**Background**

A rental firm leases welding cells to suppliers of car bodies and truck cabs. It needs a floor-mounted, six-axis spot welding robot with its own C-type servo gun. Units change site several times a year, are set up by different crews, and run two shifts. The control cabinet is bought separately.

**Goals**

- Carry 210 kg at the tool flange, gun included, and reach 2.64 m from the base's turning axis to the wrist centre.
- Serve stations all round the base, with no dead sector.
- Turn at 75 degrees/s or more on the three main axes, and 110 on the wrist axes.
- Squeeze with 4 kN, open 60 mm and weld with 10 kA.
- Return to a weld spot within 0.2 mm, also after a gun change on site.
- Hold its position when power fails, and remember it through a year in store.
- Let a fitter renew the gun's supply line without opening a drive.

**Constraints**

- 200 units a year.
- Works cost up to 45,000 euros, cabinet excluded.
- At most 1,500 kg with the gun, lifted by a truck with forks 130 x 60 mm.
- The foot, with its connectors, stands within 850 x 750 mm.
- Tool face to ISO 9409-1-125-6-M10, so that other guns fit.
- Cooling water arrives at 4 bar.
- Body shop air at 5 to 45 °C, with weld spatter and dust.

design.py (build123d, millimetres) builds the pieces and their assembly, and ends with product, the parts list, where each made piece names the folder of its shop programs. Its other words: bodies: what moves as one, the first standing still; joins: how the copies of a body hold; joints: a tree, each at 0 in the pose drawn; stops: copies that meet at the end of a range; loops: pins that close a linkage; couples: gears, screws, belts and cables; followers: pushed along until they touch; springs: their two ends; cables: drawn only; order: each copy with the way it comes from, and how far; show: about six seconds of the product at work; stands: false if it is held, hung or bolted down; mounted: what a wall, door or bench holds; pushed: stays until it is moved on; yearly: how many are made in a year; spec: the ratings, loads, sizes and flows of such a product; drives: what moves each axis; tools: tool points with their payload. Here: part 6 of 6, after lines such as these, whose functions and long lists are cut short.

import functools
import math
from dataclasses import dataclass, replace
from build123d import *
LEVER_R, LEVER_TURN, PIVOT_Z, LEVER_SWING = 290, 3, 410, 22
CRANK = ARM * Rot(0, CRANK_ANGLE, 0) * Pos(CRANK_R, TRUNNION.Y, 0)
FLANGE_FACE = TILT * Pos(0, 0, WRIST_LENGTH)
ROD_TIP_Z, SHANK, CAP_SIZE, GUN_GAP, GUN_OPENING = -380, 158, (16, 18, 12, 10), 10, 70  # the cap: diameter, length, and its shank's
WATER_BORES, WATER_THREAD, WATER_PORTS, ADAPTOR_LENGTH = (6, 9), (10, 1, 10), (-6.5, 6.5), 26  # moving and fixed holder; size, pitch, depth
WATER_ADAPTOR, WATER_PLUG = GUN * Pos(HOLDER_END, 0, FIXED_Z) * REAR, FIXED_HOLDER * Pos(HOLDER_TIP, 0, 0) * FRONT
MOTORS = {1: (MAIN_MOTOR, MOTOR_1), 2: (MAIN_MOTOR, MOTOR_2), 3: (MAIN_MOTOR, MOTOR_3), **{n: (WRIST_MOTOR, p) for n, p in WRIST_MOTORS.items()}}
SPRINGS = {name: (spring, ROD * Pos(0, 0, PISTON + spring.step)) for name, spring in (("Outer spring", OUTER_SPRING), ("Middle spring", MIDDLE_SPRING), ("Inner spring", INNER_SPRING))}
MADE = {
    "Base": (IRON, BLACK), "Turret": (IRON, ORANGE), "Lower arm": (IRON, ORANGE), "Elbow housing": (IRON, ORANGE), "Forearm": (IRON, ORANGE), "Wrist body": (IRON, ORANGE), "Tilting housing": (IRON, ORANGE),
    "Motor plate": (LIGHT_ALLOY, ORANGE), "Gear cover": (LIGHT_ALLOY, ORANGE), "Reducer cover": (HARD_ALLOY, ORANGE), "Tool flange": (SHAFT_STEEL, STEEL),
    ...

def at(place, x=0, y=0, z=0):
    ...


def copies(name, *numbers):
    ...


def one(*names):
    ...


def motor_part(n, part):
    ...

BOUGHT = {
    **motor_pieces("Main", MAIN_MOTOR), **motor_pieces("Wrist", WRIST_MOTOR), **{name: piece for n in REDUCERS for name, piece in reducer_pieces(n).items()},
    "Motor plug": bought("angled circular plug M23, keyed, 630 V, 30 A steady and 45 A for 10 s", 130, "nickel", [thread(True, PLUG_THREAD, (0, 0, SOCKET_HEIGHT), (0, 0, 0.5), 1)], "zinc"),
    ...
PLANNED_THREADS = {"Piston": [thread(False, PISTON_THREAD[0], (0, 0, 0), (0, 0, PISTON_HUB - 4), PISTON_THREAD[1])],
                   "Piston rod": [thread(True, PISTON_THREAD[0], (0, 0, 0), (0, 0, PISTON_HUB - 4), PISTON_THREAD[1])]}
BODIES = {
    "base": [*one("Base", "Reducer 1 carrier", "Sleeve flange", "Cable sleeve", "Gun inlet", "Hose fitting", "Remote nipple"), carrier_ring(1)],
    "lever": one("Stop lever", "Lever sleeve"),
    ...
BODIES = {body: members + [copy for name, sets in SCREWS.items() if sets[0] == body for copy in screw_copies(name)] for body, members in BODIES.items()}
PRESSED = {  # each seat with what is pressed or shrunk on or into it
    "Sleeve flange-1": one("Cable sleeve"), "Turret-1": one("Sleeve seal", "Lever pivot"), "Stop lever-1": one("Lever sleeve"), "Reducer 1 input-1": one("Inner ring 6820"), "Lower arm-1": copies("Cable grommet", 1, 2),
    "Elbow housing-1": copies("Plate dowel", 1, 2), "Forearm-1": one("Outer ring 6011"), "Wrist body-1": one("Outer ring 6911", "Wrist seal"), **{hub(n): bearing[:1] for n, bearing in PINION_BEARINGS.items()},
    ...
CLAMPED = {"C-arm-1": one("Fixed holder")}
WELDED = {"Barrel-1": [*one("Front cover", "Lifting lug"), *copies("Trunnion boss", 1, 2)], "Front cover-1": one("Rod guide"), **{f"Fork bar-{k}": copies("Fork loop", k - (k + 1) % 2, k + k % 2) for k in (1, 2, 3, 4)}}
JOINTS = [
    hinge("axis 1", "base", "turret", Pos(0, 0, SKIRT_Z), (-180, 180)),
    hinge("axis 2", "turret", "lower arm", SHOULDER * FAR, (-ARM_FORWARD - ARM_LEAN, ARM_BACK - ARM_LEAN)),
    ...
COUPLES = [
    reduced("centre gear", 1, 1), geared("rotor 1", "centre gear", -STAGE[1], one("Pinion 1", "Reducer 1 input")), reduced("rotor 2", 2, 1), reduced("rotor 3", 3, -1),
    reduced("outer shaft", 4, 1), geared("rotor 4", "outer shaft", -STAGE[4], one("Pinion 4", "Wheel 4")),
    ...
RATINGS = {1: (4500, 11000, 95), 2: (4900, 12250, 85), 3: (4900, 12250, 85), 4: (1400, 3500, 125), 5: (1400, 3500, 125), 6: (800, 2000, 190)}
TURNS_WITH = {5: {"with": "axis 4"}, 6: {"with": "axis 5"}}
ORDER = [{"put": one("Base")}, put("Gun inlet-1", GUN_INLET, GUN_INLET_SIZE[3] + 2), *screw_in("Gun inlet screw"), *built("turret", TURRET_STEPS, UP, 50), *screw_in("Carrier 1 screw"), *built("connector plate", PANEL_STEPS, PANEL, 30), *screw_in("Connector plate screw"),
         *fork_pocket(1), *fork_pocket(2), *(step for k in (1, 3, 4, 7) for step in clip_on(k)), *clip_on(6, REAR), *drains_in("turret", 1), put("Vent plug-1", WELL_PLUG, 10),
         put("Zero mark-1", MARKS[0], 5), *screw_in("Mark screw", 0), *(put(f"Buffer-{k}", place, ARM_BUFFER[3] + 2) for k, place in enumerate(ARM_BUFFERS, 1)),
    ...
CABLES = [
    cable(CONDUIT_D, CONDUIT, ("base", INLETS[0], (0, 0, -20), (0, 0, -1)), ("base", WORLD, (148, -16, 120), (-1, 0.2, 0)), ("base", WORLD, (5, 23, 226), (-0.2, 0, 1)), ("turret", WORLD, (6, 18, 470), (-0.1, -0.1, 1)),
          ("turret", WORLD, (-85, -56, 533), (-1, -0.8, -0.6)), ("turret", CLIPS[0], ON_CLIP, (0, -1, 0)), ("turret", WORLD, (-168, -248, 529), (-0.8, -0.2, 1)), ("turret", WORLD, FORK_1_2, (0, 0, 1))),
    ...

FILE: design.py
product = {
    "name": "Six-axis spot welding robot, 210 kg",
    "yearly": 200,
    "pieces": {**{name: {"folder": name.lower().replace(" ", "_").replace("-", "_"), "material": material, "finish": finish, **({"threads": PLANNED_THREADS[name]} if name in PLANNED_THREADS else {})}
                  for name, (material, finish) in MADE.items()}, **BOUGHT},
    "bodies": BODIES,
    "joins": [[copy, seat, how] for how, seats in (("press", PRESSED), ("clamp", CLAMPED), ("weld", WELDED)) for seat, members in seats.items() for copy in members],
    "joints": JOINTS,
    "couples": COUPLES,
    "loops": [{"between": ["rod", "lower arm"], "at": at(CRANK), "axis": [0, 1, 0]}],
    "stops": [{"joint": "gun", "at": -GUN_GAP, "between": copies("Electrode cap", 1, 2)}, {"joint": "gun", "at": GUN_OPENING - GUN_GAP, "between": one("Gun ram", "Gun cylinder")},
              *({"joint": "stop lever", "at": way * LEVER_SWING, "between": one("Stop lever", "Turret")} for way in (-1, 1))],
    "followers": [{"joint": "stop lever", "between": one("Lever sleeve", "Base"), "pushed": True}],
    "springs": [{"copy": f"{name}-1", "from": ["rod", at(seat)], "to": ["barrel", at(seat, z=spring.fitted)]} for name, (spring, seat) in SPRINGS.items()],
    "drives": [*({"joint": f"axis {n}", "by": [motor_part(n, "stator"), motor_part(n, "rotor")], "rated": rated, "peak": peak, "speed": speed, "brake": True, **TURNS_WITH.get(n, {})} for n, (rated, peak, speed) in RATINGS.items()),
               {"joint": "gun", "by": one("Gun cylinder", "Gun ram"), "rated": 3000, "peak": 4500, "speed": 200, "brake": True}],
    # The 210 kg are all that the flange may carry, the gun's 69 included. On the flange's face, in the worst pose, they ask 4650 N m of axis 3, and of axis 2 beside its balancer 4000 to 5700, the most at 60 degrees back.
    # That, and 210 N m on both for each 100 mm that their centre lies further out, count against the cycle's mean torque; the gun alone asks 2700 and 5100 at most
    "tools": [{"on": "Tool flange-1", "at": at(FLANGE_FACE), "payload_kg": 210}],
    "cables": CABLES,
    "order": ORDER,
    "show": [{"move": {"axis 1": 35, "axis 2": -40, "axis 3": 10, "axis 5": 30, "gun": 60}, "seconds": 1.6}, {"move": {"gun": -GUN_GAP}, "seconds": 0.5}, {"move": {"gun": 60}, "seconds": 0.4},
             {"move": {"axis 1": -30, "axis 2": -35, "axis 3": -25, "axis 4": 40, "axis 5": 55, "axis 6": -90}, "seconds": 1.5}, {"move": {"gun": -GUN_GAP}, "seconds": 0.5}, {"move": {"gun": 60}, "seconds": 0.4},
             {"move": {**{f"axis {n}": 0 for n in MOTORS}, "gun": 0}, "seconds": 1.5}],
    "stands": False,
    "mounted": ["Base-1"],
    "spec": {"grams": 1280000, "mates": [["Tool flange-1", "PCD 125"]],
             "flows": [{"of": "water", "bar": 4, "in": at(WATER_ADAPTOR, WATER_PORTS[0], 0, 20), "out": at(WATER_ADAPTOR, WATER_PORTS[1], 0, 20)}]},
}
